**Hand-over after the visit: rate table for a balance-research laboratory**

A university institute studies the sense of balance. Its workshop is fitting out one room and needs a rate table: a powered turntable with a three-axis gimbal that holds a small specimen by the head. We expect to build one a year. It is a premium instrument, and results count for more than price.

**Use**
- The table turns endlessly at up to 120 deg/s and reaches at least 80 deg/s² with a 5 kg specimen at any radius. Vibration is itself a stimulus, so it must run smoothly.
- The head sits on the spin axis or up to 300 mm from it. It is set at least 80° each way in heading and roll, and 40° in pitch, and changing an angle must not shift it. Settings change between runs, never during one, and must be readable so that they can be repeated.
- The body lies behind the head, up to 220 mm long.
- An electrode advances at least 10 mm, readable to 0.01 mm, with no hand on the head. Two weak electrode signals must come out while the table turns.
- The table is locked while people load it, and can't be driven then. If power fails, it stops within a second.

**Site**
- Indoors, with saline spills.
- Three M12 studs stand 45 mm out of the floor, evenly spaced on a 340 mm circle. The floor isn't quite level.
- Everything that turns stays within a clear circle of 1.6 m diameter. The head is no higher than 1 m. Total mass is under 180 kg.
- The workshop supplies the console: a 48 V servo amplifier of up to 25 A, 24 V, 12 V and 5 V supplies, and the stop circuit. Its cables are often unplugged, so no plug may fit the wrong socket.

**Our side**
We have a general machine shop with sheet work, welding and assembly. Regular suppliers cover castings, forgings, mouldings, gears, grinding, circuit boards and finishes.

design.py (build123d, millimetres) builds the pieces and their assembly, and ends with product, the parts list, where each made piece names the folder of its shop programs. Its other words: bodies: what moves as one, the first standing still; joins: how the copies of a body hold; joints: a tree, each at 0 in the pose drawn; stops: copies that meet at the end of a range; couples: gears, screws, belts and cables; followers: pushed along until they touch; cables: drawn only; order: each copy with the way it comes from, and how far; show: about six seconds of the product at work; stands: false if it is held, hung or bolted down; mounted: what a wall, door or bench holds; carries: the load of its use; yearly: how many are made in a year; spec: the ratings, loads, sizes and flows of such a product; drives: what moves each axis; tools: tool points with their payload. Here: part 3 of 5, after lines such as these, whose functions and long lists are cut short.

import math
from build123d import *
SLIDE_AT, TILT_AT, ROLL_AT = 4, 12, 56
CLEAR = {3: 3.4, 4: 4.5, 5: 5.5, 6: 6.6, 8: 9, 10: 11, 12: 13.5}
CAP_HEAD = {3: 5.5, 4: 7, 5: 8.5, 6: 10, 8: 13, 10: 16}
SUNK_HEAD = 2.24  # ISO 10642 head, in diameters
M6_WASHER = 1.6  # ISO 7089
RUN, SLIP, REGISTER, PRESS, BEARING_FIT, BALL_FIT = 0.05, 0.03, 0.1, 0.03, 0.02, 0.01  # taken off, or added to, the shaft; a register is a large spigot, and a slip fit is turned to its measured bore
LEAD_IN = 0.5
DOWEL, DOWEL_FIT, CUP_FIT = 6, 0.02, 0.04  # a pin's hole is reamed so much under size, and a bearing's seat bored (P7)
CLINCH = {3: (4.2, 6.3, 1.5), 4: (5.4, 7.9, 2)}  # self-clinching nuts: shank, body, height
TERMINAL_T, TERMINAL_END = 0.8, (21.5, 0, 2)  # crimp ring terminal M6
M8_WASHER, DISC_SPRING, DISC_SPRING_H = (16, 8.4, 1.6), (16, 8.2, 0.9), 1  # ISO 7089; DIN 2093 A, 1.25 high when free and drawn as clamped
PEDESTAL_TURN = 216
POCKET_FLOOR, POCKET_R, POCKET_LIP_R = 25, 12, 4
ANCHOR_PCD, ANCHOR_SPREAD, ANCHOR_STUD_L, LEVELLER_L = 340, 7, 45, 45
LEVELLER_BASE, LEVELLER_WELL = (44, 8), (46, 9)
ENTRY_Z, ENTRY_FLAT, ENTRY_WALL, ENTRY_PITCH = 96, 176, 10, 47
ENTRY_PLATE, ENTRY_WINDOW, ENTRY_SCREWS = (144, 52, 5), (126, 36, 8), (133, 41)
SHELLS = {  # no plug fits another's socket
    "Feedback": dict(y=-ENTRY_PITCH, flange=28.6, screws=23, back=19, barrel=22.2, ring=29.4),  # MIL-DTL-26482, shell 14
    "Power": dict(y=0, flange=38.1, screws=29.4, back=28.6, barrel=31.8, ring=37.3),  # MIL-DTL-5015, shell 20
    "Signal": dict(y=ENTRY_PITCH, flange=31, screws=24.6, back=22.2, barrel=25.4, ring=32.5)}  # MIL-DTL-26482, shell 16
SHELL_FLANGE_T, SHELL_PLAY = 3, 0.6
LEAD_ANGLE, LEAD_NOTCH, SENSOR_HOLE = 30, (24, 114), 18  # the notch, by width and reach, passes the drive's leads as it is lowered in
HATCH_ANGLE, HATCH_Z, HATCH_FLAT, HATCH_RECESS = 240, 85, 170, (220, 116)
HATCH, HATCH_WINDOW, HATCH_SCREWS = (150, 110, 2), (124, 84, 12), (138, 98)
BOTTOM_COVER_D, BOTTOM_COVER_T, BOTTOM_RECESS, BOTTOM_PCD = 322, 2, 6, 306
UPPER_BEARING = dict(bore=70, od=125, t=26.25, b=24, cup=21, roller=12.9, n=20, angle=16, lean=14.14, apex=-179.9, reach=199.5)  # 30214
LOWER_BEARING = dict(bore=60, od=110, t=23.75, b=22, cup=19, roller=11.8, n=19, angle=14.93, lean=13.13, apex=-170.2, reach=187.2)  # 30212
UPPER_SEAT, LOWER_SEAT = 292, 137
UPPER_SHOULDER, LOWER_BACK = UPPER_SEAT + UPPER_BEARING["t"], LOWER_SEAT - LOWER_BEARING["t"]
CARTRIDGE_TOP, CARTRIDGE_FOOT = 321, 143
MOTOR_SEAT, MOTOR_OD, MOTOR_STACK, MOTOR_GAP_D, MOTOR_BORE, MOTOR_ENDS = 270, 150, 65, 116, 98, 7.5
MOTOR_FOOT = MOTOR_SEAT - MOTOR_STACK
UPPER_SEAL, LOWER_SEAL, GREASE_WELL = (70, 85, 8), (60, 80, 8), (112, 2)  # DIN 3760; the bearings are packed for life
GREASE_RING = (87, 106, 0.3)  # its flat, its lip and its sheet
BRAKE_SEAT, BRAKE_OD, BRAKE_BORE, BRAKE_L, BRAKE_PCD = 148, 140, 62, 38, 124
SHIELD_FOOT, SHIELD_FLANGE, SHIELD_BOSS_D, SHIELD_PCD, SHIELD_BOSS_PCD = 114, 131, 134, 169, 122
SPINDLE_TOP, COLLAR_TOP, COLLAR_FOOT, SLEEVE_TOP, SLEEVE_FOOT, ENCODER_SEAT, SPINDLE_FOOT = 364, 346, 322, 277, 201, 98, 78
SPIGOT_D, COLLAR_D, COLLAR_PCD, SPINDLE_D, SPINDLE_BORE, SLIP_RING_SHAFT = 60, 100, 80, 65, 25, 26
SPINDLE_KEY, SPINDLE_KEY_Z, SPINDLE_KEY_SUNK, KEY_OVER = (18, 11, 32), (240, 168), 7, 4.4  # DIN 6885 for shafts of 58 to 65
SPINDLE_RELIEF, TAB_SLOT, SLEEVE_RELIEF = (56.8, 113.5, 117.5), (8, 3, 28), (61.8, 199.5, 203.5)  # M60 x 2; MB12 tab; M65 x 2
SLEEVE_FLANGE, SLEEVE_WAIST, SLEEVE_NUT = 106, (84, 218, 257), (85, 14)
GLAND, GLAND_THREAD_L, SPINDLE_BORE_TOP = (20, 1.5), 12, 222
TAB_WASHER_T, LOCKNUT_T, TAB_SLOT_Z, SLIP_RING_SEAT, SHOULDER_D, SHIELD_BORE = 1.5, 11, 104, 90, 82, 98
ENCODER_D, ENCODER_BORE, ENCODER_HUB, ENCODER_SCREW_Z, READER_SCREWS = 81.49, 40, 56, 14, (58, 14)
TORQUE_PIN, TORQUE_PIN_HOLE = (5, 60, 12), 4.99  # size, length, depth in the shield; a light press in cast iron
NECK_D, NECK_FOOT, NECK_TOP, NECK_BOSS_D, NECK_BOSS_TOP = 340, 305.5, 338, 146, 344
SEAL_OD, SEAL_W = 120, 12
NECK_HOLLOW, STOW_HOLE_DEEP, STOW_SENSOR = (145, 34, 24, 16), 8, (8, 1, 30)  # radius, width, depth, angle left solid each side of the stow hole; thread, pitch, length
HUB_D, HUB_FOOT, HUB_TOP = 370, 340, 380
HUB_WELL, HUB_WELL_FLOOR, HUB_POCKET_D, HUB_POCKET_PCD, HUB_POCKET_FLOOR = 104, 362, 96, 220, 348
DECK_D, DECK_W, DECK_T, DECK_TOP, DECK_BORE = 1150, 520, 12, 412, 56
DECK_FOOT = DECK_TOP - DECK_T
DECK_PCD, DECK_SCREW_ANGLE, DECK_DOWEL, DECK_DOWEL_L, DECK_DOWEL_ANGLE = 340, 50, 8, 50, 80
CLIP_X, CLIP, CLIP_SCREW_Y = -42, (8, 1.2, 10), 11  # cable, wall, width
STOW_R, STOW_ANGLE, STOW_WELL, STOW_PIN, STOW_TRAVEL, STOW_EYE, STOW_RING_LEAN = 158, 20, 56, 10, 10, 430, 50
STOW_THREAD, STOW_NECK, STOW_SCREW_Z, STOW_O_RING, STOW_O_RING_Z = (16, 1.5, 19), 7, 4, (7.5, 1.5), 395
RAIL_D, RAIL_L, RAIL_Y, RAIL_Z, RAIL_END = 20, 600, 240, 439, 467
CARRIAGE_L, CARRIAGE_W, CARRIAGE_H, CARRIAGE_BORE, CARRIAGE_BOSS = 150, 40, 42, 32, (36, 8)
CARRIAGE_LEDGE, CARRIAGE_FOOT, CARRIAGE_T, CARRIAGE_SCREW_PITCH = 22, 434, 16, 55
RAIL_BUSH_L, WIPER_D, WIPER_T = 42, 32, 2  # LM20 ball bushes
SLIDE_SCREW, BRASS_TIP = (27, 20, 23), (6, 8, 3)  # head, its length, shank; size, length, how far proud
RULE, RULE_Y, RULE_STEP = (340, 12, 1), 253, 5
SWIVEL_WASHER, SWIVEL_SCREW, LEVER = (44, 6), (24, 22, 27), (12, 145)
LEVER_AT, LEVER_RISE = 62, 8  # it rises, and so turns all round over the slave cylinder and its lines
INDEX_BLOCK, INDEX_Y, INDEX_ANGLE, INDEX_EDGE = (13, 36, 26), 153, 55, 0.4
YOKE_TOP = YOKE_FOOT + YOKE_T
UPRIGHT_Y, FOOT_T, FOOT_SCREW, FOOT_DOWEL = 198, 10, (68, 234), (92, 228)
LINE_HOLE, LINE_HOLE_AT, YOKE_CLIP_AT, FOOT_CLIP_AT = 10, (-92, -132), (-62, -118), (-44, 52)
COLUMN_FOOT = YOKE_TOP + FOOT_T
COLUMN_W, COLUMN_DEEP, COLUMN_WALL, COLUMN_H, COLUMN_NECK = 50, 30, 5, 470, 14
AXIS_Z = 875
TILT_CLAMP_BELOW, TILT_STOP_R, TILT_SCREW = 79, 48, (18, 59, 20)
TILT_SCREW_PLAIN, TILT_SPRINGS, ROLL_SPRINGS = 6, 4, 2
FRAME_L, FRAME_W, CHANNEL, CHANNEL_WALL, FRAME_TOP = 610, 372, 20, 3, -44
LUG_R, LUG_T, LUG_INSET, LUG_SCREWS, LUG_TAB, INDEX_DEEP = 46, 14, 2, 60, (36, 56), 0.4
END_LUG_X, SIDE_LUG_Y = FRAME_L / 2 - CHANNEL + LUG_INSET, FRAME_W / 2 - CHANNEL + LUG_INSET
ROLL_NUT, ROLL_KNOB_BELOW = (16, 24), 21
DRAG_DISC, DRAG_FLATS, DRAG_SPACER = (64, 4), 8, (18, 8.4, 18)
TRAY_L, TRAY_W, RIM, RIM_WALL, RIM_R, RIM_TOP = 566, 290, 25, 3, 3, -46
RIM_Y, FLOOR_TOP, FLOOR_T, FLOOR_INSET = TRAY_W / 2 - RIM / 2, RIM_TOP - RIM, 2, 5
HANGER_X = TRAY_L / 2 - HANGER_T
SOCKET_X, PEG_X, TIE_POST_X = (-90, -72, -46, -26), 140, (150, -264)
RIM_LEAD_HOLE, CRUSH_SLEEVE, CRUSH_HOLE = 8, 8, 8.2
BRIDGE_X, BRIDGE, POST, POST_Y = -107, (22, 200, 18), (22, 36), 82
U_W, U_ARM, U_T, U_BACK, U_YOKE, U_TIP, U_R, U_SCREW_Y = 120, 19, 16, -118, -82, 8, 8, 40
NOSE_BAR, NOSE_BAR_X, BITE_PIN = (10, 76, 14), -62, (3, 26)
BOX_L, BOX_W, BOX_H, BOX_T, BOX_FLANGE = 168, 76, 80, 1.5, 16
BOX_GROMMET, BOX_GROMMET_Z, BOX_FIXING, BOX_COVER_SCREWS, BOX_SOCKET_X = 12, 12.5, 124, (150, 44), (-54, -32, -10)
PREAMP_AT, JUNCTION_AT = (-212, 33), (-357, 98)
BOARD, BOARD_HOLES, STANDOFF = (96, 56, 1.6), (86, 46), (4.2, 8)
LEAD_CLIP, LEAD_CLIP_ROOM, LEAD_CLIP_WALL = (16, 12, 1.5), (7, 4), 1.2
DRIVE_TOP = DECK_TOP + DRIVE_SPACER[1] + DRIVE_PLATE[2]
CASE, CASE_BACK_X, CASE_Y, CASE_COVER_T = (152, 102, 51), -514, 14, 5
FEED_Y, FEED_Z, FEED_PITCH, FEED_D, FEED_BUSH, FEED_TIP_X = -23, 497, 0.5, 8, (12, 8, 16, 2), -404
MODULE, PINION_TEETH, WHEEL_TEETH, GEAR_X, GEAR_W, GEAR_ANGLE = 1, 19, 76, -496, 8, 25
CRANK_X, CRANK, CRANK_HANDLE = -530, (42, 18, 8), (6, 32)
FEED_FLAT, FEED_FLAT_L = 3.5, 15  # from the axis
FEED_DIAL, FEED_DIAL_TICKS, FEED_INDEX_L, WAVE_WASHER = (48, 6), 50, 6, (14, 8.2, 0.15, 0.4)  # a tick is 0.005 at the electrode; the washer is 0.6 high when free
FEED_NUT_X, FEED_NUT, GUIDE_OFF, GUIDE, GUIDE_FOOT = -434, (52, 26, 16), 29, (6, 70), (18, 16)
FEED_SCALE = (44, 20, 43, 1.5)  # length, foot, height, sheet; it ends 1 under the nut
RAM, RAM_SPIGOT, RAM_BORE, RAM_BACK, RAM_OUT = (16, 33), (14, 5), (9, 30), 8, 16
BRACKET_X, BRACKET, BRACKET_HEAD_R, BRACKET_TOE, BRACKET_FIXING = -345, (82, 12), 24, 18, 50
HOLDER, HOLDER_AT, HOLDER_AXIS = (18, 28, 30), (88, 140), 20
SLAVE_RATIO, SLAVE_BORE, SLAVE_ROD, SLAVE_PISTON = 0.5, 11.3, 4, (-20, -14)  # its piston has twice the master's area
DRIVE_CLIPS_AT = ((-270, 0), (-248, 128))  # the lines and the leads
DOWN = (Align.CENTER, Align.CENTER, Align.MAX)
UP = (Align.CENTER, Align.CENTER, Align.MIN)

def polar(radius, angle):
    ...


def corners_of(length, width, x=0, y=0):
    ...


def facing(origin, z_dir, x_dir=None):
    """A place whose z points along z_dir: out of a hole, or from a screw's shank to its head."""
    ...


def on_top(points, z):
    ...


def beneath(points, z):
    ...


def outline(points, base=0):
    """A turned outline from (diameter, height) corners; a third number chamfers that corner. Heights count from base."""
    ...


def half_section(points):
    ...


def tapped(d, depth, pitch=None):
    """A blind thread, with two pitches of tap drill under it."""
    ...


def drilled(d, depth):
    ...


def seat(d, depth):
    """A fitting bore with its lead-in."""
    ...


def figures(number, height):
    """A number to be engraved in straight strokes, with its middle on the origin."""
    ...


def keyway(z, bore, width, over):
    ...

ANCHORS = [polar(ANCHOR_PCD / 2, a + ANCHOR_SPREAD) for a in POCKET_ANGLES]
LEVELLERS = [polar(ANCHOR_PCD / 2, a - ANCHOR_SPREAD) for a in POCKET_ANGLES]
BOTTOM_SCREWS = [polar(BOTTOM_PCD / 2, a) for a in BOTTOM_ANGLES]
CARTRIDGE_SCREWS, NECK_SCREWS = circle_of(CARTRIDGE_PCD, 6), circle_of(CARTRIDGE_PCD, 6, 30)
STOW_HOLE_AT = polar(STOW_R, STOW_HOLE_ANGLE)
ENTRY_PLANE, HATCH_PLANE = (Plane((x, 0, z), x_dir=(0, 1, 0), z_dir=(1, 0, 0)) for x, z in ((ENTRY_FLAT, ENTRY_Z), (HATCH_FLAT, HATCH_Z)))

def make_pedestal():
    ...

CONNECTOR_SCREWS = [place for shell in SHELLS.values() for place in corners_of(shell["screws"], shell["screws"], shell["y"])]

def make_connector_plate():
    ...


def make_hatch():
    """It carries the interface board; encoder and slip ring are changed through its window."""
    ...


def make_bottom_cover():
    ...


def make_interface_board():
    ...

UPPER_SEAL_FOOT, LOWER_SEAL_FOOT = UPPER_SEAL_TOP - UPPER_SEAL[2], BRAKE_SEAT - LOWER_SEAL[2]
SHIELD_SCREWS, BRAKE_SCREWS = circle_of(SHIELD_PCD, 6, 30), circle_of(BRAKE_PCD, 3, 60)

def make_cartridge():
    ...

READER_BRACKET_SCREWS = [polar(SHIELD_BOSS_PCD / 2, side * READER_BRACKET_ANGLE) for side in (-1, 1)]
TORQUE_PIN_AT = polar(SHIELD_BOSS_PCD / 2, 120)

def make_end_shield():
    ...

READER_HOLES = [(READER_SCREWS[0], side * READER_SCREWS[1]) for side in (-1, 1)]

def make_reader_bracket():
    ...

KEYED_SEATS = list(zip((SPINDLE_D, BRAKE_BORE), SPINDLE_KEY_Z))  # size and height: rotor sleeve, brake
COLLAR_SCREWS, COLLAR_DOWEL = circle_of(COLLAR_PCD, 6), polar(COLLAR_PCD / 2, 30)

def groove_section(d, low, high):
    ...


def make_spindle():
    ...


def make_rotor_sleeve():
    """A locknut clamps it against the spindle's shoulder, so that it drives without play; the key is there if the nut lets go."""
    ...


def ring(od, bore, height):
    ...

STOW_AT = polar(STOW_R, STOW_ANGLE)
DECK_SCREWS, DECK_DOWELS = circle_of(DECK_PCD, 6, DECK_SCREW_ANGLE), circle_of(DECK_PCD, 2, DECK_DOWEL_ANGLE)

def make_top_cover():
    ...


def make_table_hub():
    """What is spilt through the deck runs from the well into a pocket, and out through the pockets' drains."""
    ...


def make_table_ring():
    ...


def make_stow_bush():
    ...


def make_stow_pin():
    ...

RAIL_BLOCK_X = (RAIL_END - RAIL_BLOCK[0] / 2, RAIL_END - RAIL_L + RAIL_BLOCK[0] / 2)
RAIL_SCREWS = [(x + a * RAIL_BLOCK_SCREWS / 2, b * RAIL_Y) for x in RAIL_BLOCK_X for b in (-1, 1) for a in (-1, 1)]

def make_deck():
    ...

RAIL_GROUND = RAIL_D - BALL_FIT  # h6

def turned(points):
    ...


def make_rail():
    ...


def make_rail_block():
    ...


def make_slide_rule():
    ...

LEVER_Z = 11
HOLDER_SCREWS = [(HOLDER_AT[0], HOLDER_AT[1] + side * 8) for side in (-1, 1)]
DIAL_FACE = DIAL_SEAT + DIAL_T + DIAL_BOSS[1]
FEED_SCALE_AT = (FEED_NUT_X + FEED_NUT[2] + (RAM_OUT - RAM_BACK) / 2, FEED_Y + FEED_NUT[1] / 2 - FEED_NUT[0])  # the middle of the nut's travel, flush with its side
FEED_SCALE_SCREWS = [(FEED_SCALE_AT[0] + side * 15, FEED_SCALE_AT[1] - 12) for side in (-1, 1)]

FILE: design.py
def make_crank():
    throw, width, thick = CRANK
    with BuildPart() as crank:
        with BuildSketch():
            with BuildLine():
                big, small = width / 2, width / 3
                lean = math.degrees(math.acos((big - small) / throw))
                hub, tip = CenterArc((0, 0), big, lean, 360 - 2 * lean), CenterArc((throw, 0), small, -lean, 2 * lean)
                Line(hub @ 1, tip @ 0)
                Line(tip @ 1, hub @ 0)
            make_face()
        extrude(amount=thick)
        for size, x in ((FEED_D, 0), (CRANK_HANDLE[0] - DOWEL_FIT, throw)):
            with Locations((x, 0, thick)):
                drilled(size, thick)
        with Locations(facing((-width / 2, 0, thick / 2), (-1, 0, 0))):
            drilled(4, width / 2)
    return crank.part


FEED_TICKS = [(360 * k / FEED_DIAL_TICKS, FEED_DIAL[0] / 2 - (7 if k % 5 == 0 else 4), FEED_DIAL[0] / 2 - 1) for k in range(FEED_DIAL_TICKS)]  # angle, inner and outer radius


def make_feed_dial():
    """A wave washer behind it takes up the screw's end play, and drags, so that the crank stays where it is left."""
    with BuildPart() as dial:
        Cylinder(FEED_DIAL[0] / 2, FEED_DIAL[1], align=UP)
        with BuildSketch():
            Circle(FEED_D / 2 + RUN)
            with Locations((FEED_FLAT + RUN, 0)):
                Rectangle(FEED_D, FEED_D, align=(Align.MIN, Align.CENTER), mode=Mode.SUBTRACT)
        extrude(amount=FEED_DIAL[1], mode=Mode.SUBTRACT)
        with BuildSketch(Plane.XY.offset(FEED_DIAL[1])):
            for angle, inner, outer in FEED_TICKS:
                with Locations(polar((inner + outer) / 2, angle)):
                    Rectangle(outer - inner, 0.2, rotation=angle)
        extrude(amount=-0.3, mode=Mode.SUBTRACT)
        for k in range(1, 5):  # hundredths of a millimetre at the electrode; the crank's arm lies over zero
            extrude(Rot(0, 0, 90 - 72 * k) * Pos(0, 14, FEED_DIAL[1]) * figures(5 * k, 2.5), amount=-0.3, mode=Mode.SUBTRACT)
    return dial.part


def make_feed_nut():
    width, height, thick = FEED_NUT
    with BuildPart() as nut:
        with Locations((height / 2 - width / 2, 0)):
            Box(width, height, thick, align=UP)
        with Locations((0, 0, thick)):
            drilled(FEED_D, thick)
            seat(*RAM_SPIGOT)
        with Locations((-GUIDE_OFF, 0, thick)):
            drilled(GUIDE[0] + 0.1, thick)
    return nut.part


FEED_SCALE_TICKS = [(k * FEED_PITCH - (RAM_BACK + RAM_OUT) / 2, 7 if k % 4 == 0 else 4) for k in range(int((RAM_BACK + RAM_OUT) / FEED_PITCH) + 1)]  # place and length


def make_feed_scale():
    """Read at the nut's front edge: a mark for each turn, and figures in millimetres at the electrode. Its slots let it be set to the dial."""
    length, foot, height, thick = FEED_SCALE
    with BuildPart() as strip:
        with BuildSketch(Plane.YZ) as section:
            Polygon((-foot, 0), (thick, 0), (thick, height), (0, height), (0, thick), (-foot, thick), align=None)
            fillet(section.vertices().filter_by(lambda v: abs(v.X) < 0.01 and v.Y < height - 1), thick)
            fillet(section.vertices().filter_by(lambda v: v.X > thick - 0.01 and v.Y < 0.01), 2 * thick)
        extrude(amount=length / 2, both=True)
        with BuildSketch(Plane.XY.offset(thick)):
            with Locations(*[(x - FEED_SCALE_AT[0], y - FEED_SCALE_AT[1]) for x, y in FEED_SCALE_SCREWS]):
                SlotCenterToCenter(1, CLEAR[4])
        extrude(amount=-thick, mode=Mode.SUBTRACT)
        with BuildSketch(Plane.XZ):
            for x, tick in FEED_SCALE_TICKS:
                with Locations((x, height - tick / 2)):
                    Rectangle(0.15, tick)
        extrude(amount=-0.2, mode=Mode.SUBTRACT)
        for k, (x, tick) in enumerate(FEED_SCALE_TICKS):
            if k % 16 == 0:
                extrude(facing((x, 0, height - 10), (0, -1, 0), (1, 0, 0)) * figures(k // 4, 3), amount=-0.2, mode=Mode.SUBTRACT)
    return strip.part


RAM_OUTLINE = outline([(0, -RAM_SPIGOT[1]), (RAM_SPIGOT[0] + PRESS, -RAM_SPIGOT[1], LEAD_IN), (RAM_SPIGOT[0] + PRESS, 0), (RAM[0], 0), (RAM[0], RAM[1], 1), (0, RAM[1])])


def make_ram():
    """Its flat end only pushes the plunger, which finds its own line; the slave's spring brings both back."""
    with BuildPart() as ram:
        revolve(half_section(RAM_OUTLINE), Axis.Z)
        with Locations(*beneath([(0, 0)], -RAM_SPIGOT[1])):
            drilled(*RAM_BORE)
    return ram.part


GUIDE_COLLAR_OUTLINE = outline([(GUIDE[0] - DOWEL_FIT, 0), (GUIDE_FOOT[0], 0, LEAD_IN), (GUIDE_FOOT[0], GUIDE_FOOT[1], 1), (GUIDE[0] - DOWEL_FIT, GUIDE_FOOT[1])])


def make_guide_collar():
    return turned(GUIDE_COLLAR_OUTLINE)


def make_cylinder_bracket():
    (width, thick), rise = BRACKET, FEED_Z - DRIVE_TOP
    with BuildPart() as bracket:
        with BuildSketch():
            with BuildLine():
                knee = Vector(width / 2, BRACKET_TOE - rise)
                touch = math.degrees(math.atan2(knee.Y, knee.X) + math.acos(BRACKET_HEAD_R / knee.length))
                head = CenterArc((0, 0), BRACKET_HEAD_R, touch, 180 - 2 * touch)
                Polyline(head @ 1, (-knee.X, knee.Y), (-width / 2, -rise), (width / 2, -rise), knee, head @ 0)
            make_face()
        extrude(amount=thick)
        with Locations((0, 0, thick)):
            drilled(16, thick)  # M16 x 1
        with Locations(*[facing((side * BRACKET_FIXING / 2, -rise, thick / 2), (0, -1, 0)) for side in (-1, 1)]):
            tapped(6, 15)
    return bracket.part


def make_holder():
    thick, width, height = HOLDER
    with BuildPart() as holder:
        Box(*HOLDER, align=UP)
        with Locations(facing((thick / 2, 0, HOLDER_AXIS), (1, 0, 0))):
            drilled(10, thick)
        with Locations(*beneath([(0, y - HOLDER_AT[1]) for x, y in HOLDER_SCREWS], 0)):
            tapped(4, 12)
    return holder.part


# ======== Bought parts, modelled simply

def screw_shank(d, length):
    return [(0, -length), (d, -length, min(0.12 * d, 0.6)), (d, 0)]


def socket_screw(points, key, top, depth):
    with BuildPart() as screw:
        revolve(half_section(outline(points)), Axis.Z)
        with BuildSketch(Plane.XY.offset(top)):
            RegularPolygon(key / 2, 6, major_radius=False)
        extrude(amount=-depth, mode=Mode.SUBTRACT)
    return screw.part


def make_cap_screw(d, length):  # ISO 4762
    return socket_screw([*screw_shank(d, length), (CAP_HEAD[d], 0), (CAP_HEAD[d], d, d / 10), (0, d)], 0.8 * d, d, 0.55 * d)


def make_button_screw(d, length):  # ISO 7380
    return socket_screw([*screw_shank(d, length), (1.9 * d, 0), (1.9 * d, 0.08 * d), (1.7 * d, 0.24 * d), (1.3 * d, 0.43 * d), (0.8 * d, 0.55 * d), (0, 0.55 * d)], 0.6 * d, 0.55 * d, 0.35 * d)


def make_sunk_screw(d, length):  # ISO 10642
    return socket_screw([*screw_shank(d, length)[:2], (d, (d - SUNK_HEAD * d) / 2), (SUNK_HEAD * d, 0), (0, 0)], 0.6 * d, 0, 0.44 * d)


def make_set_screw(d, length):  # ISO 4026
    return socket_screw([*screw_shank(d, length), (0, 0)], d / 2, 0, min(0.65 * d, length / 2))


def make_dowel(d, length):  # ISO 2338
    return turned(outline([(0, 0), (d, 0, d / 10), (d, length, d / 10), (0, length)]))


def hexagon(across, height):
    with BuildPart() as prism:
        with BuildSketch():
            RegularPolygon(across / 2, 6, major_radius=False)
        extrude(amount=height)
        revolve(half_section([(0, 0), (across / 2 - 0.1, 0), (0.6 * across, 0.06 * across), (0.6 * across, height - 0.06 * across), (across / 2 - 0.1, height), (0, height)]), Axis.Z, mode=Mode.INTERSECT)
    return prism.part


def make_anchor_stud():  # the length that stands out of the floor
    return turned(outline([(0, -ANCHOR_STUD_L), (12, -ANCHOR_STUD_L, 0.6), (12, 0, 0.6), (0, 0)]))


def make_nut(d, across, height):  # ISO 4032 and 4035
    with BuildPart() as nut:
        add(hexagon(across, height))
        Hole(d / 2)
    return nut.part


def make_clinch_nut(d):
    """The face of the sheet is z = 0."""
    shank, body, height = CLINCH[d]
    return turned(outline([(d, -0.9), (shank, -0.9), (shank, 0), (body, 0), (body, height), (d, height)]))


def make_o_ring(bore, cord):
    with BuildPart() as o_ring:
        Torus((bore + cord) / 2, cord / 2)
    return o_ring.part


def make_dome_nut():  # DIN 1587 M16
    with BuildPart() as nut:
        add(hexagon(24, 12.8))
        Cylinder(11.4, 20.6, align=UP)
        with Locations((0, 0, 20.6)):
            Sphere(11.4)
        Cylinder(8, 19.2, align=UP, mode=Mode.SUBTRACT)
    return nut.part


def make_parallel_key(width, height, length):  # DIN 6885 A
    with BuildPart() as key:
        with BuildSketch():
            SlotOverall(length, width)
        extrude(amount=height)
        chamfer(key.faces().sort_by(Axis.Z)[0].edges() + key.faces().sort_by(Axis.Z)[-1].edges(), {4: 0.2, 8: 0.3, 18: 0.5}[width])
    return key.part


def make_circlip(groove, thick, wide, gap):  # DIN 471, open toward +x
    with BuildPart() as clip:
        with BuildSketch():
            with Locations((-0.2 * wide, 0)):
                Circle(groove / 2 + 0.8 * wide)
            with Locations((groove / 2, 0)):
                Rectangle(3 * wide, gap + 3 * wide)
            Circle(groove / 2 + 1.5 * wide, mode=Mode.INTERSECT)
            Circle(groove / 2, mode=Mode.SUBTRACT)
            Rectangle(groove, gap, align=(Align.MIN, Align.CENTER), mode=Mode.SUBTRACT)
        extrude(amount=thick)
    return clip.part


def make_bush(bore, od, length):
    return turned(outline([(bore, 0, 0.3), (od, 0, 0.3), (od, length, 0.3), (bore, length, 0.3)]))


def make_ball_bush():  # LM20
    with BuildPart() as bush:
        add(make_bush(RAIL_D + 0.04, CARRIAGE_BORE, RAIL_BUSH_L))
        for low in (5.75, RAIL_BUSH_L - 7.35):  # the grooves for circlips
            revolve(groove_section(30.5, low, low + 1.6), Axis.Z, mode=Mode.SUBTRACT)
    return bush.part


def make_disc_spring():
    """Its outer rim stands on z = 0."""
    od, bore, thick = DISC_SPRING
    return turned(outline([(od, 0), (od, thick), (bore, DISC_SPRING_H), (bore, DISC_SPRING_H - thick)]))


def make_wave_washer():
    """Pressed to its fitted height; its three waves are drawn as steps."""
    od, bore, thick, height = WAVE_WASHER
    with BuildPart() as washer:
        add(ring(od, bore, height))
        for k in range(6):
            low = thick if k % 2 else 0
            revolve(Rot(0, 0, 60 * k + 3) * half_section([(1, low), (od, low), (od, low + height - thick), (1, low + height - thick)]), Axis.Z, 54, mode=Mode.SUBTRACT)
    return washer.part


def make_flanged_bush(bore, od, length, flange, flange_t, edge):
    """The flange stands on z = 0."""
    return turned(outline([(bore, flange_t - length, edge), (od, flange_t - length, edge), (od, 0), (flange, 0), (flange, flange_t, edge), (bore, flange_t, edge)]))


def make_bearing_cup(size):
    slope = math.tan(math.radians(size["angle"]))
    race = lambda z: 0.08 + 2 * (z - size["apex"]) * slope
    return turned(outline([(race(0), 0), (size["od"], 0, 1.5), (size["od"], size["cup"]), (race(size["cup"]), size["cup"])]))


def make_bearing_cone(size):
    t, b, roller, reach = size["t"], size["b"], size["roller"], size["reach"]
    taper, lean = math.radians(size["angle"] - size["lean"]), math.radians(size["lean"])
    low, high, long = t - 0.87 * b, t - 0.19 * b, 0.68 * b
    r_low, r_high = ((z - size["apex"]) * math.tan(lean - taper) + 0.3 for z in (low, high))
    with BuildPart() as cone:
        revolve(half_section([(size["bore"] / 2, t - b), (r_low + 0.12 * roller, t - b), (r_low + 0.12 * roller, low), (r_low, low), (r_high, high), (r_high + 0.35 * roller, high),
                              (r_high + 0.35 * roller, t), (size["bore"] / 2 + 2, t), (size["bore"] / 2, t - 2)]), Axis.Z)
        with Locations(*[Rot(0, 0, 360 * k / size["n"]) * Pos(0, 0, size["apex"]) * Rot(0, size["lean"], 0) * Pos(0, 0, reach) for k in range(size["n"])]):
            Cone((reach - long / 2) * math.tan(taper), (reach + long / 2) * math.tan(taper), long)
    return cone.part


def make_shaft_seal(bore, od, width):  # DIN 3760 A, open toward +z
    lip = width - 1
    return turned(outline([(od, 0, 0.7), (od, width), (od - 3, width), (od - 3, 2), (bore + 6, 2), (bore + 7, lip), (bore + 4, lip), (bore, 0.7 * width), (bore + 4, 2), (bore + 4, 0)]))


def make_grease_ring():
    """Clamped to the back of the cone, on z = 0; its lip runs on the cup."""
    flat, lip, sheet = GREASE_RING
    rise = LOWER_BEARING["t"] - LOWER_BEARING["cup"] - RUN
    return turned(outline([(LOWER_BEARING["bore"], -sheet), (flat, -sheet), (lip, rise - sheet), (lip, rise), (flat, 0), (LOWER_BEARING["bore"], 0)]))


def make_gland():
    """Tight on a cable of 8; the face that it is screwed to is z = 0."""
    with BuildPart() as gland:
        revolve(half_section(outline([(13.8, -8), (GLAND[0], -8, 0.7), (GLAND[0], 0), (24, 0), (24, 27, 4), (CLIP[0], 27), (CLIP[0], 7), (13.8, 7)])), Axis.Z)
        for z, height in ((1, 5.5), (7.5, 10)):
            with BuildSketch(Plane.XY.offset(z)):
                RegularPolygon(12.5, 6, major_radius=False)
                Circle(10, mode=Mode.SUBTRACT)
            extrude(amount=height)
    return gland.part


def make_stow_sensor():
    """Its face is z = 0."""
    return turned(outline([*screw_shank(STOW_SENSOR[0], STOW_SENSOR[2]), (0, 0)]))


def make_levelling_screw():
    """With its swivel base, which stands on z = 0."""
    wide, thick = LEVELLER_BASE
    return socket_screw([(0, 0), (wide, 0, LEAD_IN), (wide, thick, 3), (12, thick), (12, LEVELLER_L, 0.6), (0, LEVELLER_L)], 6, LEVELLER_L, 8)


def make_spring_pin(d, length):  # ISO 8752
    with BuildPart() as pin:
        revolve(half_section(outline([(d - 3, 0), (d, 0, 1), (d, length, 1), (d - 3, length)])), Axis.Z)
        Box(d, 1, length, align=(Align.MIN, Align.CENTER, Align.MIN), mode=Mode.SUBTRACT)
    return pin.part


def make_motor_stack():
    with BuildPart() as stack:
        add(ring(MOTOR_OD, MOTOR_GAP_D, MOTOR_STACK))
        with PolarLocations(MOTOR_GAP_D / 2, 36):
            Box(2.4, 1.2, MOTOR_STACK, align=UP, mode=Mode.SUBTRACT)  # slot mouths
    return stack.part


MOTOR_COIL = (MOTOR_GAP_D / 2 + 1.3, MOTOR_OD / 2 - 3)  # inner and outer radius
MOTOR_LEAD_R, MOTOR_LEAD_L = sum(MOTOR_COIL) / 2, 4
WINDING_FOOT = MOTOR_FOOT - MOTOR_ENDS


def make_motor_windings():
    inner, outer = MOTOR_COIL
    with BuildPart() as windings:
        with Locations((0, 0, -MOTOR_ENDS), (0, 0, MOTOR_STACK)):
            Cylinder(outer, MOTOR_ENDS, align=UP)
            Cylinder(inner, MOTOR_ENDS, align=UP, mode=Mode.SUBTRACT)
        ends = windings.edges().filter_by(GeomType.CIRCLE).group_by(Axis.Z)
        chamfer(ends[0] + ends[-1], 0.3 * MOTOR_ENDS)
        with Locations((0, 0, -MOTOR_ENDS), (0, 0, MOTOR_STACK + MOTOR_ENDS)), PolarLocations(MOTOR_LEAD_R, 36):
            Box(outer - inner + 2, 1.5, 1.5 * MOTOR_ENDS, mode=Mode.SUBTRACT)  # between the coils
    return windings.part


def make_motor_leads():
    """The first length of the three phases, and the Hall sensors' board opposite them."""
    top = MOTOR_STACK + MOTOR_ENDS
    with BuildPart() as leads:
        with Locations((0, 0, top)):
            Cylinder(MOTOR_LEAD_R + 2, 1.2, align=UP)
            Cylinder(MOTOR_GAP_D / 2 + 0.4, 1.2, align=UP, mode=Mode.SUBTRACT)
            Box(MOTOR_OD, MOTOR_OD, 9, align=(Align.MAX, Align.CENTER, Align.CENTER), mode=Mode.SUBTRACT)
        with Locations(*[Rot(0, 0, k * 240 / 42) * Pos(MOTOR_GAP_D / 2 + 0.65, 0, MOTOR_STACK + 0.2) for k in (-1, 0, 1)]):
            Box(1, 2.8, MOTOR_ENDS + 0.8, align=UP)
        with Locations(*[(MOTOR_LEAD_R, 1.4 * k, top) for k in range(-2, 3)]):
            Box(1.2, 1.2, 2.5, align=UP)
        with Locations(*on_top([polar(MOTOR_LEAD_R, a) for a in (175, 185, 195)], top)):
            Cylinder(1.5, MOTOR_LEAD_L, align=UP)
    return leads.part


def make_motor_rotor():
    outer = MOTOR_GAP_D / 2 - 0.6
    with BuildPart() as rotor:
        with Locations((0, 0, MOTOR_STACK / 2)):
            Cylinder(outer, MOTOR_STACK + 4)
            Cylinder(MOTOR_BORE / 2, MOTOR_STACK + 4, mode=Mode.SUBTRACT)
            with PolarLocations(outer, 42):
                Box(1.1 * (outer - MOTOR_BORE / 2), 0.5, MOTOR_STACK + 4, mode=Mode.SUBTRACT)  # between the magnets
    return rotor.part

def make_brake_body():
    with BuildPart() as body:
        revolve(half_section(outline([(88, 0), (BRAKE_OD, 0), (BRAKE_OD, 6), (114, 6), (114, 13), (BRAKE_OD, 13), (BRAKE_OD, BRAKE_L, 1), (88, BRAKE_L), (88, 13), (112, 13), (112, 6), (88, 6)])), Axis.Z)
        with Locations(*on_top(BRAKE_SCREWS, BRAKE_L)):
            Cylinder(5.5, BRAKE_L, align=DOWN)
            drilled(CLEAR[6], BRAKE_L)
    return body.part


def make_brake_disc():  # released
    with BuildPart() as disc:
        revolve(half_section(outline([(BRAKE_BORE, 4), (84, 4), (84, 6.2), (110, 6.2), (110, 12.8), (84, 12.8), (84, 36), (BRAKE_BORE, 36)])), Axis.Z)
        extrude(keyway(0, BRAKE_BORE, SPINDLE_KEY[0], KEY_OVER), amount=BRAKE_L, mode=Mode.SUBTRACT)
    return disc.part


def make_tab_washer():  # MB12
    with BuildPart() as washer:
        add(ring(84, LOWER_BEARING["bore"] + 0.3, TAB_WASHER_T))
        with Locations((LOWER_BEARING["bore"] / 2 - TAB_SLOT[1] + 0.3, 0, 0)):
            Box(5, TAB_SLOT[0] - 0.2, TAB_WASHER_T, align=(Align.MIN, Align.CENTER, Align.MIN))
        with Locations((0, 37.3, 0)):  # the tab that is bent into a slot of the nut
            Box(6.8, TAB_WASHER_T, 5, align=(Align.CENTER, Align.MIN, Align.MAX))
    return washer.part


def make_locknut(bore, od, thick):  # DIN 981
    with BuildPart() as nut:
        revolve(half_section(outline([(bore, 0), (od, 0), (od, thick, 3), (bore, thick)])), Axis.Z)
        with PolarLocations(od / 2, 4):
            Box(6, 7, thick, align=UP, mode=Mode.SUBTRACT)
    return nut.part


def make_encoder_ring():
    with BuildPart() as wheel:
        revolve(half_section(outline([(ENCODER_BORE, 0), (ENCODER_D, 0), (ENCODER_D, 10), (ENCODER_HUB, 10), (ENCODER_HUB, 18, 0.5), (ENCODER_BORE, 18)])), Axis.Z)
        with Locations((0, 0, 0), (0, 0, 9.6)):
            add(ring(ENCODER_D - 3, ENCODER_D - 3.6, 0.4), mode=Mode.SUBTRACT)  # the edges of the magnetic rim
        with Locations(*[Rot(0, 0, a) * facing((ENCODER_HUB / 2, 0, ENCODER_SCREW_Z), (1, 0, 0)) for a in (0, 90)]):
            drilled(4, 10)
    return wheel.part


def make_encoder_reader():
    face = ENCODER_D / 2 + 0.5
    with BuildPart() as reader:
        with Locations((face, 0, 0)):
            Box(25, 35, 10, align=(Align.MIN, Align.CENTER, Align.MIN))
        fillet(reader.edges().filter_by(Axis.Z), 1.5)
        chamfer(reader.faces().sort_by(Axis.Z)[-1].edges(), 0.5)
        for wide, deep in ((CLEAR[3], 10), (5.8, 3.2)):  # slots, to set the air gap
            with BuildSketch(Plane.XY.offset(10)):
                with Locations(*[(face + 17, y) for x, y in READER_HOLES]):
                    SlotCenterToCenter(2, wide)
            extrude(amount=-deep, mode=Mode.SUBTRACT)
        with Locations(facing((face + 25, 0, 5), (1, 0, 0))):
            Cylinder(3.45, 4, align=UP)  # the cable's sleeve
        with Locations((face + 4, 0, 10)):
            drilled(2, 0.3)
    return reader.part


def make_slip_ring_rotor():
    return turned(outline([(0, -58), (26, -58), (26, -54), (20, -54), (20, -4), (36, -4), (36, 0), (SLIP_RING_SHAFT - SLIP, 0), (SLIP_RING_SHAFT - SLIP, 10, 1), (16, 10), (16, -2), (0, -2)]))


def make_slip_ring_stator():
    with BuildPart() as stator:
        revolve(half_section(outline([(0, -60), (56, -60, 1), (56, -5, 1), (20.1, -5), (20.1, -53.95), (26.1, -53.95), (26.1, -58.05), (0, -58.05)])), Axis.Z)
        with BuildSketch(Plane.XY.offset(-10)):  # forked torque tab
            with Locations((26, 0)):
                Rectangle(SHIELD_BOSS_PCD / 2 - 20, 14, align=(Align.MIN, Align.CENTER))
            with Locations((SHIELD_BOSS_PCD / 2 + 4, 0)):
                SlotOverall(16, TORQUE_PIN[0] + 0.1, mode=Mode.SUBTRACT)
        extrude(amount=2)
    return stator.part


def make_connector(shell):
    """The face of the plate is z = 0."""
    with BuildPart() as socket:
        with BuildSketch():
            RectangleRounded(shell["flange"], shell["flange"], 2.5)
            with Locations(*corners_of(shell["screws"], shell["screws"])):
                Circle(1.6, mode=Mode.SUBTRACT)
        extrude(amount=SHELL_FLANGE_T)
        revolve(half_section(outline([(0, -10), (shell["back"], -10, 1), (shell["back"], SHELL_FLANGE_T), (shell["barrel"], SHELL_FLANGE_T), (shell["barrel"], 18, 1), (0, 18)])), Axis.Z)
    return socket.part


def make_connector_plug(shell):
    barrel, grip = shell["barrel"], shell["ring"]
    with BuildPart() as plug:
        revolve(half_section(outline([(barrel, 7), (grip, 7, 1), (grip, 24, 1), (barrel, 24), (barrel, 40, 2), (18, 40), (18, 54), (0, 54), (0, 18), (barrel, 18)])), Axis.Z)
        with Locations((0, 0, 48)):
            Box(7, grip, 9)  # cable clamp
    return plug.part


def make_pull_ring():
    with BuildPart() as pull:
        with Locations((0, 11.8, 0)):
            Torus(12, 0.8)
    return pull.part


def make_clamp_knob():  # M8 x 35; the stud hangs below z = 0
    with BuildPart() as knob:
        revolve(half_section(outline([*screw_shank(8, 35), (18, 0), (18, 10), (40, 12), (40, 25, 2), (0, 25)])), Axis.Z)
        with PolarLocations(22, 12):
            Cylinder(4, 30, align=UP, mode=Mode.SUBTRACT)
    return knob.part


def make_banana_socket():
    return turned(outline([(0, -14), (8, -14, 0.5), (8, 0), (12, 0), (12, 4, 0.8), (4, 4), (4, -11), (0, -11)]))


def make_banana_plug():
    return turned(outline([(0, -14), (4, -14, 0.8), (4, 0), (9, 0), (9, 26), (6, 34), (0, 34)]))


def make_rim_bush():
    """The outer face of the tube is z = 0."""
    return turned(outline([(6.4, -RIM_WALL - 1), (RIM_LEAD_HOLE, -RIM_WALL - 1, 0.4), (RIM_LEAD_HOLE, 0), (10.4, 0), (10.4, 0.8), (6.4, 0.8, 0.3)]))


def make_grommet():
    """The outer face of the sheet is z = 0."""
    with BuildPart() as grommet:
        with Locations((0, 0, 1), (0, 0, -BOX_T - 1)):
            Cylinder(8, 2)
        fillet(grommet.edges(), 0.8)
        Cylinder(BOX_GROMMET / 2, BOX_T, align=DOWN)
        Hole(4)
        fillet(grommet.edges().filter_by(GeomType.CIRCLE).filter_by(lambda edge: abs(edge.radius - 4) < 0.01), 0.4)
    return grommet.part


def make_cable_clip(bore):
    """The cable runs along x."""
    wall, width = CLIP[1:]
    with BuildPart() as clip:
        with BuildSketch(Plane.YZ):
            Rectangle(CLIP_SCREW_Y + 5, 2 * wall, align=Align.MIN)
            with Locations((0, bore / 2 + wall)):
                Circle(bore / 2 + wall - 0.05)
                Circle(bore / 2, mode=Mode.SUBTRACT)
        extrude(amount=width / 2, both=True)
        with Locations((0, CLIP_SCREW_Y, 2 * wall)):
            drilled(CLEAR[4], 2 * wall)
    return clip.part


def make_lead_clip():
    """Stuck on z = 0; two leads run along x under its hook."""
    (wide, high), wall, base = LEAD_CLIP_ROOM, LEAD_CLIP_WALL, LEAD_CLIP[2]
    with BuildPart() as clip:
        Box(*LEAD_CLIP, align=UP)
        with BuildSketch(Plane.YZ):
            with Locations((0, base)):
                Rectangle(wide + 2 * wall, high + wall, align=(Align.CENTER, Align.MIN))
                Rectangle(wide, high, align=(Align.CENTER, Align.MIN), mode=Mode.SUBTRACT)
                Rectangle(wide, high / 2, align=Align.MIN, mode=Mode.SUBTRACT)
        extrude(amount=LEAD_CLIP[0] / 4, both=True)
    return clip.part


def make_ring_terminal():
    """With its sleeve; the lead leaves along +x."""
    with BuildPart() as terminal:
        with BuildSketch():
            Circle(6)
            Rectangle(11, 3.4, align=(Align.MIN, Align.CENTER))
            Circle(3.2, mode=Mode.SUBTRACT)
        extrude(amount=TERMINAL_T)
        with Locations(facing(TERMINAL_END, (1, 0, 0))):
            Cylinder(2, 11.3, align=DOWN)
            Cylinder(2.45, 10.5, align=DOWN)
            drilled(4, 6.5)
    return terminal.part


def make_shoulder_screw():  # ISO 7379, 8 x 20; the shoulder stands on z = 0
    return socket_screw([*screw_shank(6, 11), (8, 0), (8, 20), (13, 20), (13, 25.5, 0.5), (0, 25.5)], 4, 25.5, 3.3)


MASTER_BACK = FEED_NUT_X + FEED_NUT[2] + RAM[1] + RAM_OUT - BRACKET_X - BRACKET[1]


MASTER_OUTLET, MASTER_VALVE = (0, -12, 53), (-14, 8, 45)  # the ends of its nipples
SLAVE_BLEED, SLAVE_INLET, SLAVE_NOSE = (14, 0, -30), (0, 0, -46), HOLDER[0] + 10
OIL_WAY, PLUNGER_L = 3, 46


def nipple(end, way, length):
    with Locations(facing(end, way)):
        Cylinder(2.5, length, align=DOWN)


def make_master_cylinder():
    """From the face of its flange. The pressure line leaves downward; the filling line ends in a needle valve, which is shut in use."""
    with BuildPart() as master:
        revolve(half_section(outline([(8.05, MASTER_BACK), (14.5, MASTER_BACK, 0.5), (14.5, -BRACKET[1]), (16, -BRACKET[1], 0.5), (16, 0), (34, 0), (34, 4, 0.5), (19, 4), (19, 32, 1), (11, 32), (11, 40),
                                      (16, 40, 1), (16, 50, 1), (7, 50), (7, 57, 1), (0, 57), (0, 14), (8.05, 14)])), Axis.Z)
        with Locations(facing((0, 0, MASTER_VALVE[2]), (-1, 0, 0))):
            Cylinder(4, 22, align=UP)
        nipple(MASTER_OUTLET, (0, -1, 0), -MASTER_OUTLET[1])
        nipple(MASTER_VALVE, (0, 1, 0), MASTER_VALVE[1])
        with Locations(facing(MASTER_OUTLET, (0, -1, 0))):
            drilled(OIL_WAY, -MASTER_OUTLET[1])
        with Locations((0, 0, MASTER_OUTLET[2] + 2)):
            drilled(OIL_WAY + 1, MASTER_OUTLET[2])
    return master.part


def make_master_plunger():
    return turned(outline([(0, 0), (2, 0), (8, 1), (8, PLUNGER_L, 0.5), (0, PLUNGER_L)]))


def make_slave_cylinder():
    back, front = SLAVE_PISTON[0] - SLAVE_RATIO * RAM_BACK, SLAVE_PISTON[1] + SLAVE_RATIO * RAM_OUT
    with BuildPart() as slave:
        revolve(half_section(outline([(OIL_WAY, SLAVE_INLET[2]), (7, SLAVE_INLET[2]), (7, -40), (16, -40, 1), (16, 0), (10, 0), (10, SLAVE_NOSE, 1), (SLAVE_ROD + RUN, SLAVE_NOSE), (SLAVE_ROD + RUN, front),
                                      (SLAVE_BORE + RUN, front), (SLAVE_BORE + RUN, back), (OIL_WAY, back)])), Axis.Z)
        nipple(SLAVE_BLEED, (1, 0, 0), SLAVE_BLEED[0])
    return slave.part


def make_slave_piston():
    """Its rod is bored for the electrode's shank; its seal and return spring are not drawn"""
    (back, front), tip = SLAVE_PISTON, SLAVE_NOSE + 3
    return turned(outline([(0, back), (SLAVE_BORE, back), (SLAVE_BORE, front), (SLAVE_ROD, front), (SLAVE_ROD, tip, LEAD_IN), (1, tip), (1, tip - 12), (0, tip - 12)]))


def make_slave_cap():
    return turned(outline([(10, 0), (19, 0, 1), (19, 13, 2), (10, 13)]))


# ======== Where things stand

def along_x(x, y=0, z=0):
    return facing((x, y, z), (1, 0, 0), (0, 1, 0))


def keyed(floor, z):
    """The place of a key in its seat on the +x side of a shaft."""
    return facing((floor, 0, z), (1, 0, 0), (0, 0, 1))


def tommy_bar(screw, bar):
    """The place of a bar through the head of that screw."""
    return screw * facing((-bar[1] / 2, 0, bar[2]), (1, 0, 0))


def spring_stack(washer, count):
    """The places of disc springs in series, on the washer at that place."""
    return [washer * Pos(0, 0, M8_WASHER[2] + DISC_SPRING_H * (k + 1 - k % 2)) * Rot(180 * (1 - k % 2), 0, 0) for k in range(count)]


FLIP = Rot(180, 0, 0)
BASE = Rot(0, 0, PEDESTAL_TURN)
ENTRY = BASE * along_x(ENTRY_FLAT, 0, ENTRY_Z)
CONNECTORS = {name: ENTRY * Pos(shell["y"], 0, ENTRY_PLATE[2]) for name, shell in SHELLS.items()}
MOTOR_PLACE = BASE * Rot(0, 0, LEAD_ANGLE) * Pos(0, 0, MOTOR_SEAT) * Rot(0, 180, 0)
TAB_WASHER_FOOT = LOWER_BACK - GREASE_RING[2] - TAB_WASHER_T
HATCH_PLACE = BASE * Rot(0, 0, HATCH_ANGLE) * HATCH_PLANE.location
CARRIAGE = Pos(SLIDE_AT, 0, 0)
RAILS = [CARRIAGE * Rot(0, 0, a) * Pos(0, -RAIL_Y, RAIL_Z) for a in (0, 180)]
SLIDE_SCREWS = [rail * facing((0, -RAIL_GROUND / 2 - BRASS_TIP[2] - SLIDE_SCREW[2], 0), (0, -1, 0), (1, 0, 0)) * Rot(0, 0, 10) for rail in RAILS]
SWIVEL_TOP = CARRIAGE * Pos(0, 0, YOKE_TOP + SWIVEL_WASHER[1]) * Rot(0, 0, LEVER_AT)
LEVER_PLACE = SWIVEL_TOP * Pos(0, 0, LEVER_Z) * Rot(0, -LEVER_RISE, 0) * along_x(0)
LEVER_TOP = LEVER_Z + (LEVER[0] - RUN) / 2 / math.cos(math.radians(LEVER_RISE)) + 1.9 * math.tan(math.radians(LEVER_RISE))  # under the rim of the set screw's tip
UPRIGHTS = [CARRIAGE * Rot(0, 0, a) * Pos(0, UPRIGHT_Y, 0) for a in (180, 0)]
PIVOTS = [upright * facing((0, 0, AXIS_Z), (0, 1, 0), (-1, 0, 0)) for upright in UPRIGHTS]
TILT_WASHER = PIVOTS[0] * Pos(0, -TILT_CLAMP_BELOW, COLUMN_WALL)
TILT_CLAMP = TILT_WASHER * Pos(0, 0, M8_WASHER[2] + TILT_SPRINGS * DISC_SPRING_H) * Rot(0, 0, 63)
FRAME = Pos(SLIDE_AT, 0, AXIS_Z) * Rot(0, -TILT_AT, 0)
CHANNEL_Z = FRAME_TOP - CHANNEL / 2
CHANNELS = [FRAME * place for place in (
    Rot(0, 0, 180) * Pos(0, FRAME_W / 2 - CHANNEL, CHANNEL_Z), Pos(0, FRAME_W / 2 - CHANNEL, CHANNEL_Z),
    facing((FRAME_L / 2 - CHANNEL, 0, CHANNEL_Z), (0, 0, -1), (0, 1, 0)), facing((CHANNEL - FRAME_L / 2, 0, CHANNEL_Z), (0, 0, 1), (0, 1, 0)))]
PIVOT_LUGS = [FRAME * facing((0, side * SIDE_LUG_Y, 0), (0, side, 0), (-side, 0, 0)) for side in (-1, 1)]
FRONT_LUG, REAR_LUG = FRAME * along_x(END_LUG_X), FRAME * along_x(-END_LUG_X - LUG_T)
TRAY = FRAME * Rot(ROLL_AT, 0, 0)
HANGERS = [TRAY * Rot(0, 0, a) * along_x(HANGER_X) for a in (0, 180)]
ROLL_WASHER = HANGERS[0] * Pos(0, 0, DIAL_FACE)
ROLL_CLAMP = ROLL_WASHER * Pos(0, 0, M8_WASHER[2] + ROLL_SPRINGS * DISC_SPRING_H) * Rot(0, 0, -70)
ROLL_DRAG = REAR_LUG * Pos(0, -ROLL_KNOB_BELOW, -DRAG_DISC[1]) * FLIP
NOSE_PLACE = TRAY * Pos(NOSE_BAR_X, 0, NOSE_BAR[2] / 2)
BRIDGE_TOP = TRAY * Pos(BRIDGE_X, 0, U_T / 2 + BRIDGE[2])
TERMINALS = [BASE * Pos(*SHIELD_SCREWS[5], SHIELD_FLANGE - M6_WASHER) * Rot(0, 0, 60) * FLIP,
             TRAY * facing((BRIDGE_X, BRIDGE[1] / 2 + M6_WASHER, U_T / 2 + BRIDGE[2] / 2), (0, 1, 0), (0, 0, -1))]
EARTH_CLAMP = TERMINALS[1] * Pos(0, 0, TERMINAL_T) * Rot(0, 0, -60)
BOXES = [TRAY * Pos(*PREAMP_AT, FLOOR_TOP) * Rot(0, 0, 90), Pos(*JUNCTION_AT, DRIVE_TOP)]
INTERFACE = HATCH_PLACE * Pos(0, 0, HATCH[2]) * Rot(0, 180, 0)
BOARDS = [BOXES[0], BOXES[1] * Rot(0, 0, 180)]  # their inputs lie toward +x
BOARD_POSTS = [place * Pos(x, y, 0) for place in (INTERFACE, *BOXES) for x, y in corners_of(*BOARD_HOLES)]
SOCKETS = [TRAY * Pos(x, RIM_Y, RIM_TOP) for x in SOCKET_X] + [BOXES[1] * Pos(x, 0, BOX_H) for x in BOX_SOCKET_X]
CASE_PLACE = along_x(CASE_BACK_X, CASE_Y, DRIVE_TOP)
FEED_TURN = GEAR_ANGLE - 360 / PINION_TEETH
CRANK_PLACE = along_x(CRANK_X, FEED_Y, FEED_Z) * Rot(0, 0, FEED_TURN + 180)
FEED_BACK = along_x(CASE_BACK_X, FEED_Y, FEED_Z) * Rot(0, 0, FEED_TURN) * FLIP
MASTER_PLACE = along_x(BRACKET_X + BRACKET[1], FEED_Y, FEED_Z)
PLUNGER_PLACE = along_x(FEED_NUT_X + FEED_NUT[2] + RAM[1], FEED_Y, FEED_Z)
STOW = Pos(*STOW_AT, 0) * Rot(0, 0, 60)
SLAVE = CARRIAGE * along_x(HOLDER_AT[0] - HOLDER[0] / 2, HOLDER_AT[1], YOKE_TOP + HOLDER_AXIS)
INDEX = CARRIAGE * along_x(CARRIAGE_L / 2, INDEX_Y, CARRIAGE_FOOT)
TILT_STOP = PIVOTS[0] * Pos(0, -TILT_STOP_R, 0)
COLUMN_LEAD_X, COLUMN_CLIP_Z, SIDE_CLIP_X, END_CLIP_Y = -13, (620, 770), (-140, -270), 100
SPARE_CLIP_Z = (560, 670)  # inside the near column, for the microdrive's lines while the slave is on its carrier
RIM_CLIP_AT = (RIM / 2 - TRAY_L / 2, -80)  # on the tray's rear rim
LINE_CLIPS = [place * Rot(0, 0, 180) for place in (*on_top(DRIVE_CLIPS_AT, DRIVE_TOP), CARRIAGE * Pos(*YOKE_CLIP_AT, YOKE_TOP), UPRIGHTS[1] * Pos(*FOOT_CLIP_AT, COLUMN_FOOT))]
LEAD_CLIPS = [*[UPRIGHTS[1] * facing((COLUMN_LEAD_X, COLUMN_WALL, z), (0, 1, 0), (0, 0, 1)) for z in COLUMN_CLIP_Z],
              *[place * facing((x, CHANNEL_WALL, 0), (0, 1, 0), (1, 0, 0)) for place, x in ((CHANNELS[1], SIDE_CLIP_X[0]), (CHANNELS[1], SIDE_CLIP_X[1]), (CHANNELS[3], END_CLIP_Y))],
              *[UPRIGHTS[0] * facing((0, 0, z), (0, -1, 0), (0, 0, 1)) for z in SPARE_CLIP_Z], TRAY * Pos(*RIM_CLIP_AT, RIM_TOP) * Rot(0, 0, -90)]


def copies(piece, places, within=Location()):
    return [within * place * piece for place in places]


if __name__ == "__main__":
    assembly = Compound(children=[
        # The fixed base
        BASE * make_pedestal(),  # Pedestal-1
        *copies(make_anchor_stud(), on_top(ANCHORS, ANCHOR_STUD_L), BASE),  # Anchor stud
        *copies(make_nut(12, 18, 10.8), on_top(ANCHORS, POCKET_FLOOR + 2.5), BASE),  # Anchor nut
        *copies(ring(24, 13, 2.5), on_top(ANCHORS, POCKET_FLOOR), BASE),  # Anchor washer
        *copies(make_levelling_screw(), on_top(LEVELLERS, 0), BASE),  # Levelling screw
        *copies(make_nut(12, 18, 6), on_top(LEVELLERS, POCKET_FLOOR), BASE),  # Levelling nut
        ENTRY * make_connector_plate(),  # Connector plate-1
        *copies(make_cap_screw(4, 14), on_top(corners_of(*ENTRY_SCREWS), ENTRY_PLATE[2]), ENTRY),  # Connector plate screw
        CONNECTORS["Feedback"] * make_connector(SHELLS["Feedback"]),  # Feedback connector-1
        CONNECTORS["Feedback"] * make_connector_plug(SHELLS["Feedback"]),  # Feedback plug-1
        CONNECTORS["Power"] * make_connector(SHELLS["Power"]),  # Power connector-1
        CONNECTORS["Power"] * make_connector_plug(SHELLS["Power"]),  # Power plug-1
        CONNECTORS["Signal"] * make_connector(SHELLS["Signal"]),  # Signal connector-1
        CONNECTORS["Signal"] * make_connector_plug(SHELLS["Signal"]),  # Signal plug-1
        *copies(make_cap_screw(3, 8), on_top(CONNECTOR_SCREWS, ENTRY_PLATE[2] + SHELL_FLANGE_T), ENTRY),  # Connector screw
        HATCH_PLACE * make_hatch(),  # Hatch-1
        *copies(make_button_screw(4, 10), on_top(corners_of(*HATCH_SCREWS), HATCH[2]), HATCH_PLACE),  # Hatch screw
        BASE * Pos(0, 0, BOTTOM_RECESS - BOTTOM_COVER_T) * make_bottom_cover(),  # Bottom cover-1
        *copies(make_button_screw(5, 10), beneath(BOTTOM_SCREWS, BOTTOM_RECESS - BOTTOM_COVER_T), BASE),  # Bottom cover screw
        INTERFACE * Pos(0, 0, STANDOFF[1]) * make_interface_board(),  # Interface board-1
        *copies(ring(STANDOFF[0], 3, STANDOFF[1]), BOARD_POSTS),  # Standoff
        *copies(make_button_screw(3, 6), [post * Pos(0, 0, STANDOFF[1] + BOARD[2]) for post in BOARD_POSTS]),  # Board screw
        BASE * Pos(0, 0, CARTRIDGE_FOOT) * make_cartridge(),  # Cartridge-1
        *copies(make_cap_screw(8, 30), on_top(CARTRIDGE_SCREWS, CARTRIDGE_TOP), BASE),  # Cartridge screw
        Pos(0, 0, UPPER_SEAT) * make_bearing_cup(UPPER_BEARING),  # Upper cup-1
        Pos(0, 0, LOWER_SEAT) * FLIP * make_bearing_cup(LOWER_BEARING),  # Lower cup-1
        MOTOR_PLACE * make_motor_stack(),  # Motor stator-1
        MOTOR_PLACE * make_motor_windings(),  # Motor windings-1
        MOTOR_PLACE * make_motor_leads(),  # Motor leads-1
        Pos(0, 0, UPPER_SEAL_FOOT) * make_shaft_seal(*UPPER_SEAL),  # Upper grease seal-1
        Pos(0, 0, BRAKE_SEAT) * FLIP * make_shaft_seal(*LOWER_SEAL),  # Lower grease seal-1
        BASE * Pos(0, 0, SHIELD_FOOT) * make_end_shield(),  # End shield-1
        *copies(make_cap_screw(6, 25), beneath(SHIELD_SCREWS[:5], SHIELD_FLANGE) + beneath(SHIELD_SCREWS[5:], SHIELD_FLANGE - M6_WASHER - TERMINAL_T), BASE),  # End shield screw
        *copies(ring(12, 6.4, M6_WASHER), [place * Pos(0, 0, -M6_WASHER) for place in TERMINALS]),  # Earth washer
        *copies(make_ring_terminal(), TERMINALS),  # Ring terminal
        BASE * Pos(0, 0, BRAKE_SEAT) * make_brake_body(),  # Brake body-1
        *copies(make_cap_screw(6, 50), on_top(BRAKE_SCREWS, BRAKE_SEAT + BRAKE_L), BASE),  # Brake screw
        BASE * Pos(0, 0, ENCODER_SEAT) * make_reader_bracket(),  # Reader bracket-1
        *copies(make_cap_screw(4, 20), beneath(READER_BRACKET_SCREWS, ENCODER_SEAT + 4), BASE),  # Reader bracket screw
        BASE * Pos(0, 0, ENCODER_SEAT) * FLIP * make_encoder_reader(),  # Encoder reader-1
        *copies(make_cap_screw(3, 12), beneath(READER_HOLES, ENCODER_SEAT - 6.8), BASE),  # Reader screw
        BASE * Pos(*TORQUE_PIN_AT, SHIELD_FOOT + TORQUE_PIN[2] - TORQUE_PIN[1]) * make_dowel(*TORQUE_PIN[:2]),  # Torque pin-1
        BASE * Pos(0, 0, SPINDLE_FOOT) * Rot(0, 0, 120) * make_slip_ring_stator(),  # Slip ring stator-1
        BASE * Pos(0, 0, NECK_FOOT) * make_top_cover(),  # Top cover-1
        *copies(make_cap_screw(6, 20), on_top(NECK_SCREWS, NECK_TOP - 7), BASE),  # Top cover screw
        Pos(0, 0, NECK_BOSS_TOP) * FLIP * make_shaft_seal(COLLAR_D, SEAL_OD, SEAL_W),  # Shaft seal-1
        BASE * Pos(*STOW_HOLE_AT, NECK_TOP - STOW_HOLE_DEEP) * make_stow_sensor(),  # Stow sensor-1
        BASE * Pos(*STOW_HOLE_AT, NECK_FOOT - 4) * make_nut(STOW_SENSOR[0], 13, 4),  # Sensor nut-1
        # What spins
        Pos(0, 0, SPINDLE_FOOT) * make_spindle(),  # Spindle-1
        Pos(0, 0, UPPER_SEAT) * make_bearing_cone(UPPER_BEARING),  # Upper cone-1
        Pos(0, 0, LOWER_SEAT) * FLIP * make_bearing_cone(LOWER_BEARING),  # Lower cone-1
        *copies(make_parallel_key(*SPINDLE_KEY), [keyed(d / 2 - SPINDLE_KEY_SUNK, z) for d, z in KEYED_SEATS]),  # Spindle key
        Pos(0, 0, SLEEVE_FOOT) * make_rotor_sleeve(),  # Rotor sleeve-1
        MOTOR_PLACE * make_motor_rotor(),  # Motor rotor-1
        Pos(0, 0, SLEEVE_FOOT - SLEEVE_NUT[1]) * make_locknut(SPINDLE_D, *SLEEVE_NUT),  # Sleeve nut-1
        Pos(0, 0, BRAKE_SEAT) * make_brake_disc(),  # Brake disc-1
        Pos(0, 0, LOWER_BACK) * make_grease_ring(),  # Grease ring-1
        Pos(0, 0, TAB_WASHER_FOOT) * make_tab_washer(),  # Tab washer-1
        Pos(0, 0, TAB_WASHER_FOOT - LOCKNUT_T) * make_locknut(LOWER_BEARING["bore"], 80, LOCKNUT_T),  # Locknut-1
        Pos(0, 0, ENCODER_SEAT) * FLIP * make_encoder_ring(),  # Encoder ring-1
        along_x((ENCODER_BORE - SLIP) / 2 + 8, 0, ENCODER_SEAT - ENCODER_SCREW_Z) * make_set_screw(4, 8),  # Encoder set screw-1
        Rot(0, 0, -90) * along_x((SLIP_RING_SHAFT - SLIP) / 2 + 14, 0, ENCODER_SEAT - ENCODER_SCREW_Z) * make_set_screw(4, 14),  # Slip ring set screw-1
        Pos(0, 0, SPINDLE_FOOT) * make_slip_ring_rotor(),  # Slip ring rotor-1
        Pos(0, 0, SPINDLE_TOP) * make_gland(),  # Spindle gland-1
        Pos(0, 0, HUB_FOOT) * make_table_hub(),  # Table hub-1
        Pos(*COLLAR_DOWEL, COLLAR_TOP - 12) * make_dowel(DOWEL, 24),  # Hub dowel-1
        *copies(make_cap_screw(8, 30), on_top(COLLAR_SCREWS, HUB_WELL_FLOOR)),  # Hub screw
        Pos(0, 0, HUB_TOP) * make_table_ring(),  # Table ring-1
        Pos(0, 0, DECK_FOOT) * make_deck(),  # Deck-1
        *copies(make_spring_pin(DECK_DOWEL, DECK_DOWEL_L), on_top(DECK_DOWELS, DECK_TOP - DECK_DOWEL_L)),  # Deck dowel
        *copies(make_sunk_screw(10, 50), on_top(DECK_SCREWS, DECK_TOP)),  # Deck screw
        STOW * Pos(0, 0, DECK_FOOT) * make_stow_bush(),  # Stow bush-1
        STOW * along_x(STOW_NECK / 2 + 6.2, 0, DECK_FOOT + STOW_SCREW_Z) * make_set_screw(4, 6),  # Stow set screw-1
        STOW * Pos(0, 0, STOW_O_RING_Z) * make_o_ring(*STOW_O_RING),  # Stow O-ring-1
        STOW * Pos(0, 0, STOW_EYE) * make_stow_pin(),  # Stow pin-1
        STOW * Pos(0, 0, STOW_EYE) * Rot(STOW_RING_LEAN, 0, 0) * make_pull_ring(),  # Pull ring-1
        *copies(make_rail(), [along_x(RAIL_END - RAIL_L, side * RAIL_Y, RAIL_Z) for side in (-1, 1)]),  # Rail
        *copies(make_rail_block(), [Pos(x, side * RAIL_Y, DECK_TOP) * Rot(0, 0, 90 + 90 * side) for x in RAIL_BLOCK_X for side in (-1, 1)]),  # Rail block
        *copies(make_cap_screw(8, 25), beneath(RAIL_SCREWS, DECK_FOOT)),  # Rail block screw
        *copies(make_set_screw(6, 10), [Pos(x, side * RAIL_Y, RAIL_Z + RAIL_GROUND / 2 + 10) for x in RAIL_BLOCK_X for side in (-1, 1)]),  # Rail set screw
        Pos(CARRIAGE_L / 2, RULE_Y, DECK_TOP) * make_slide_rule(),  # Slide rule-1
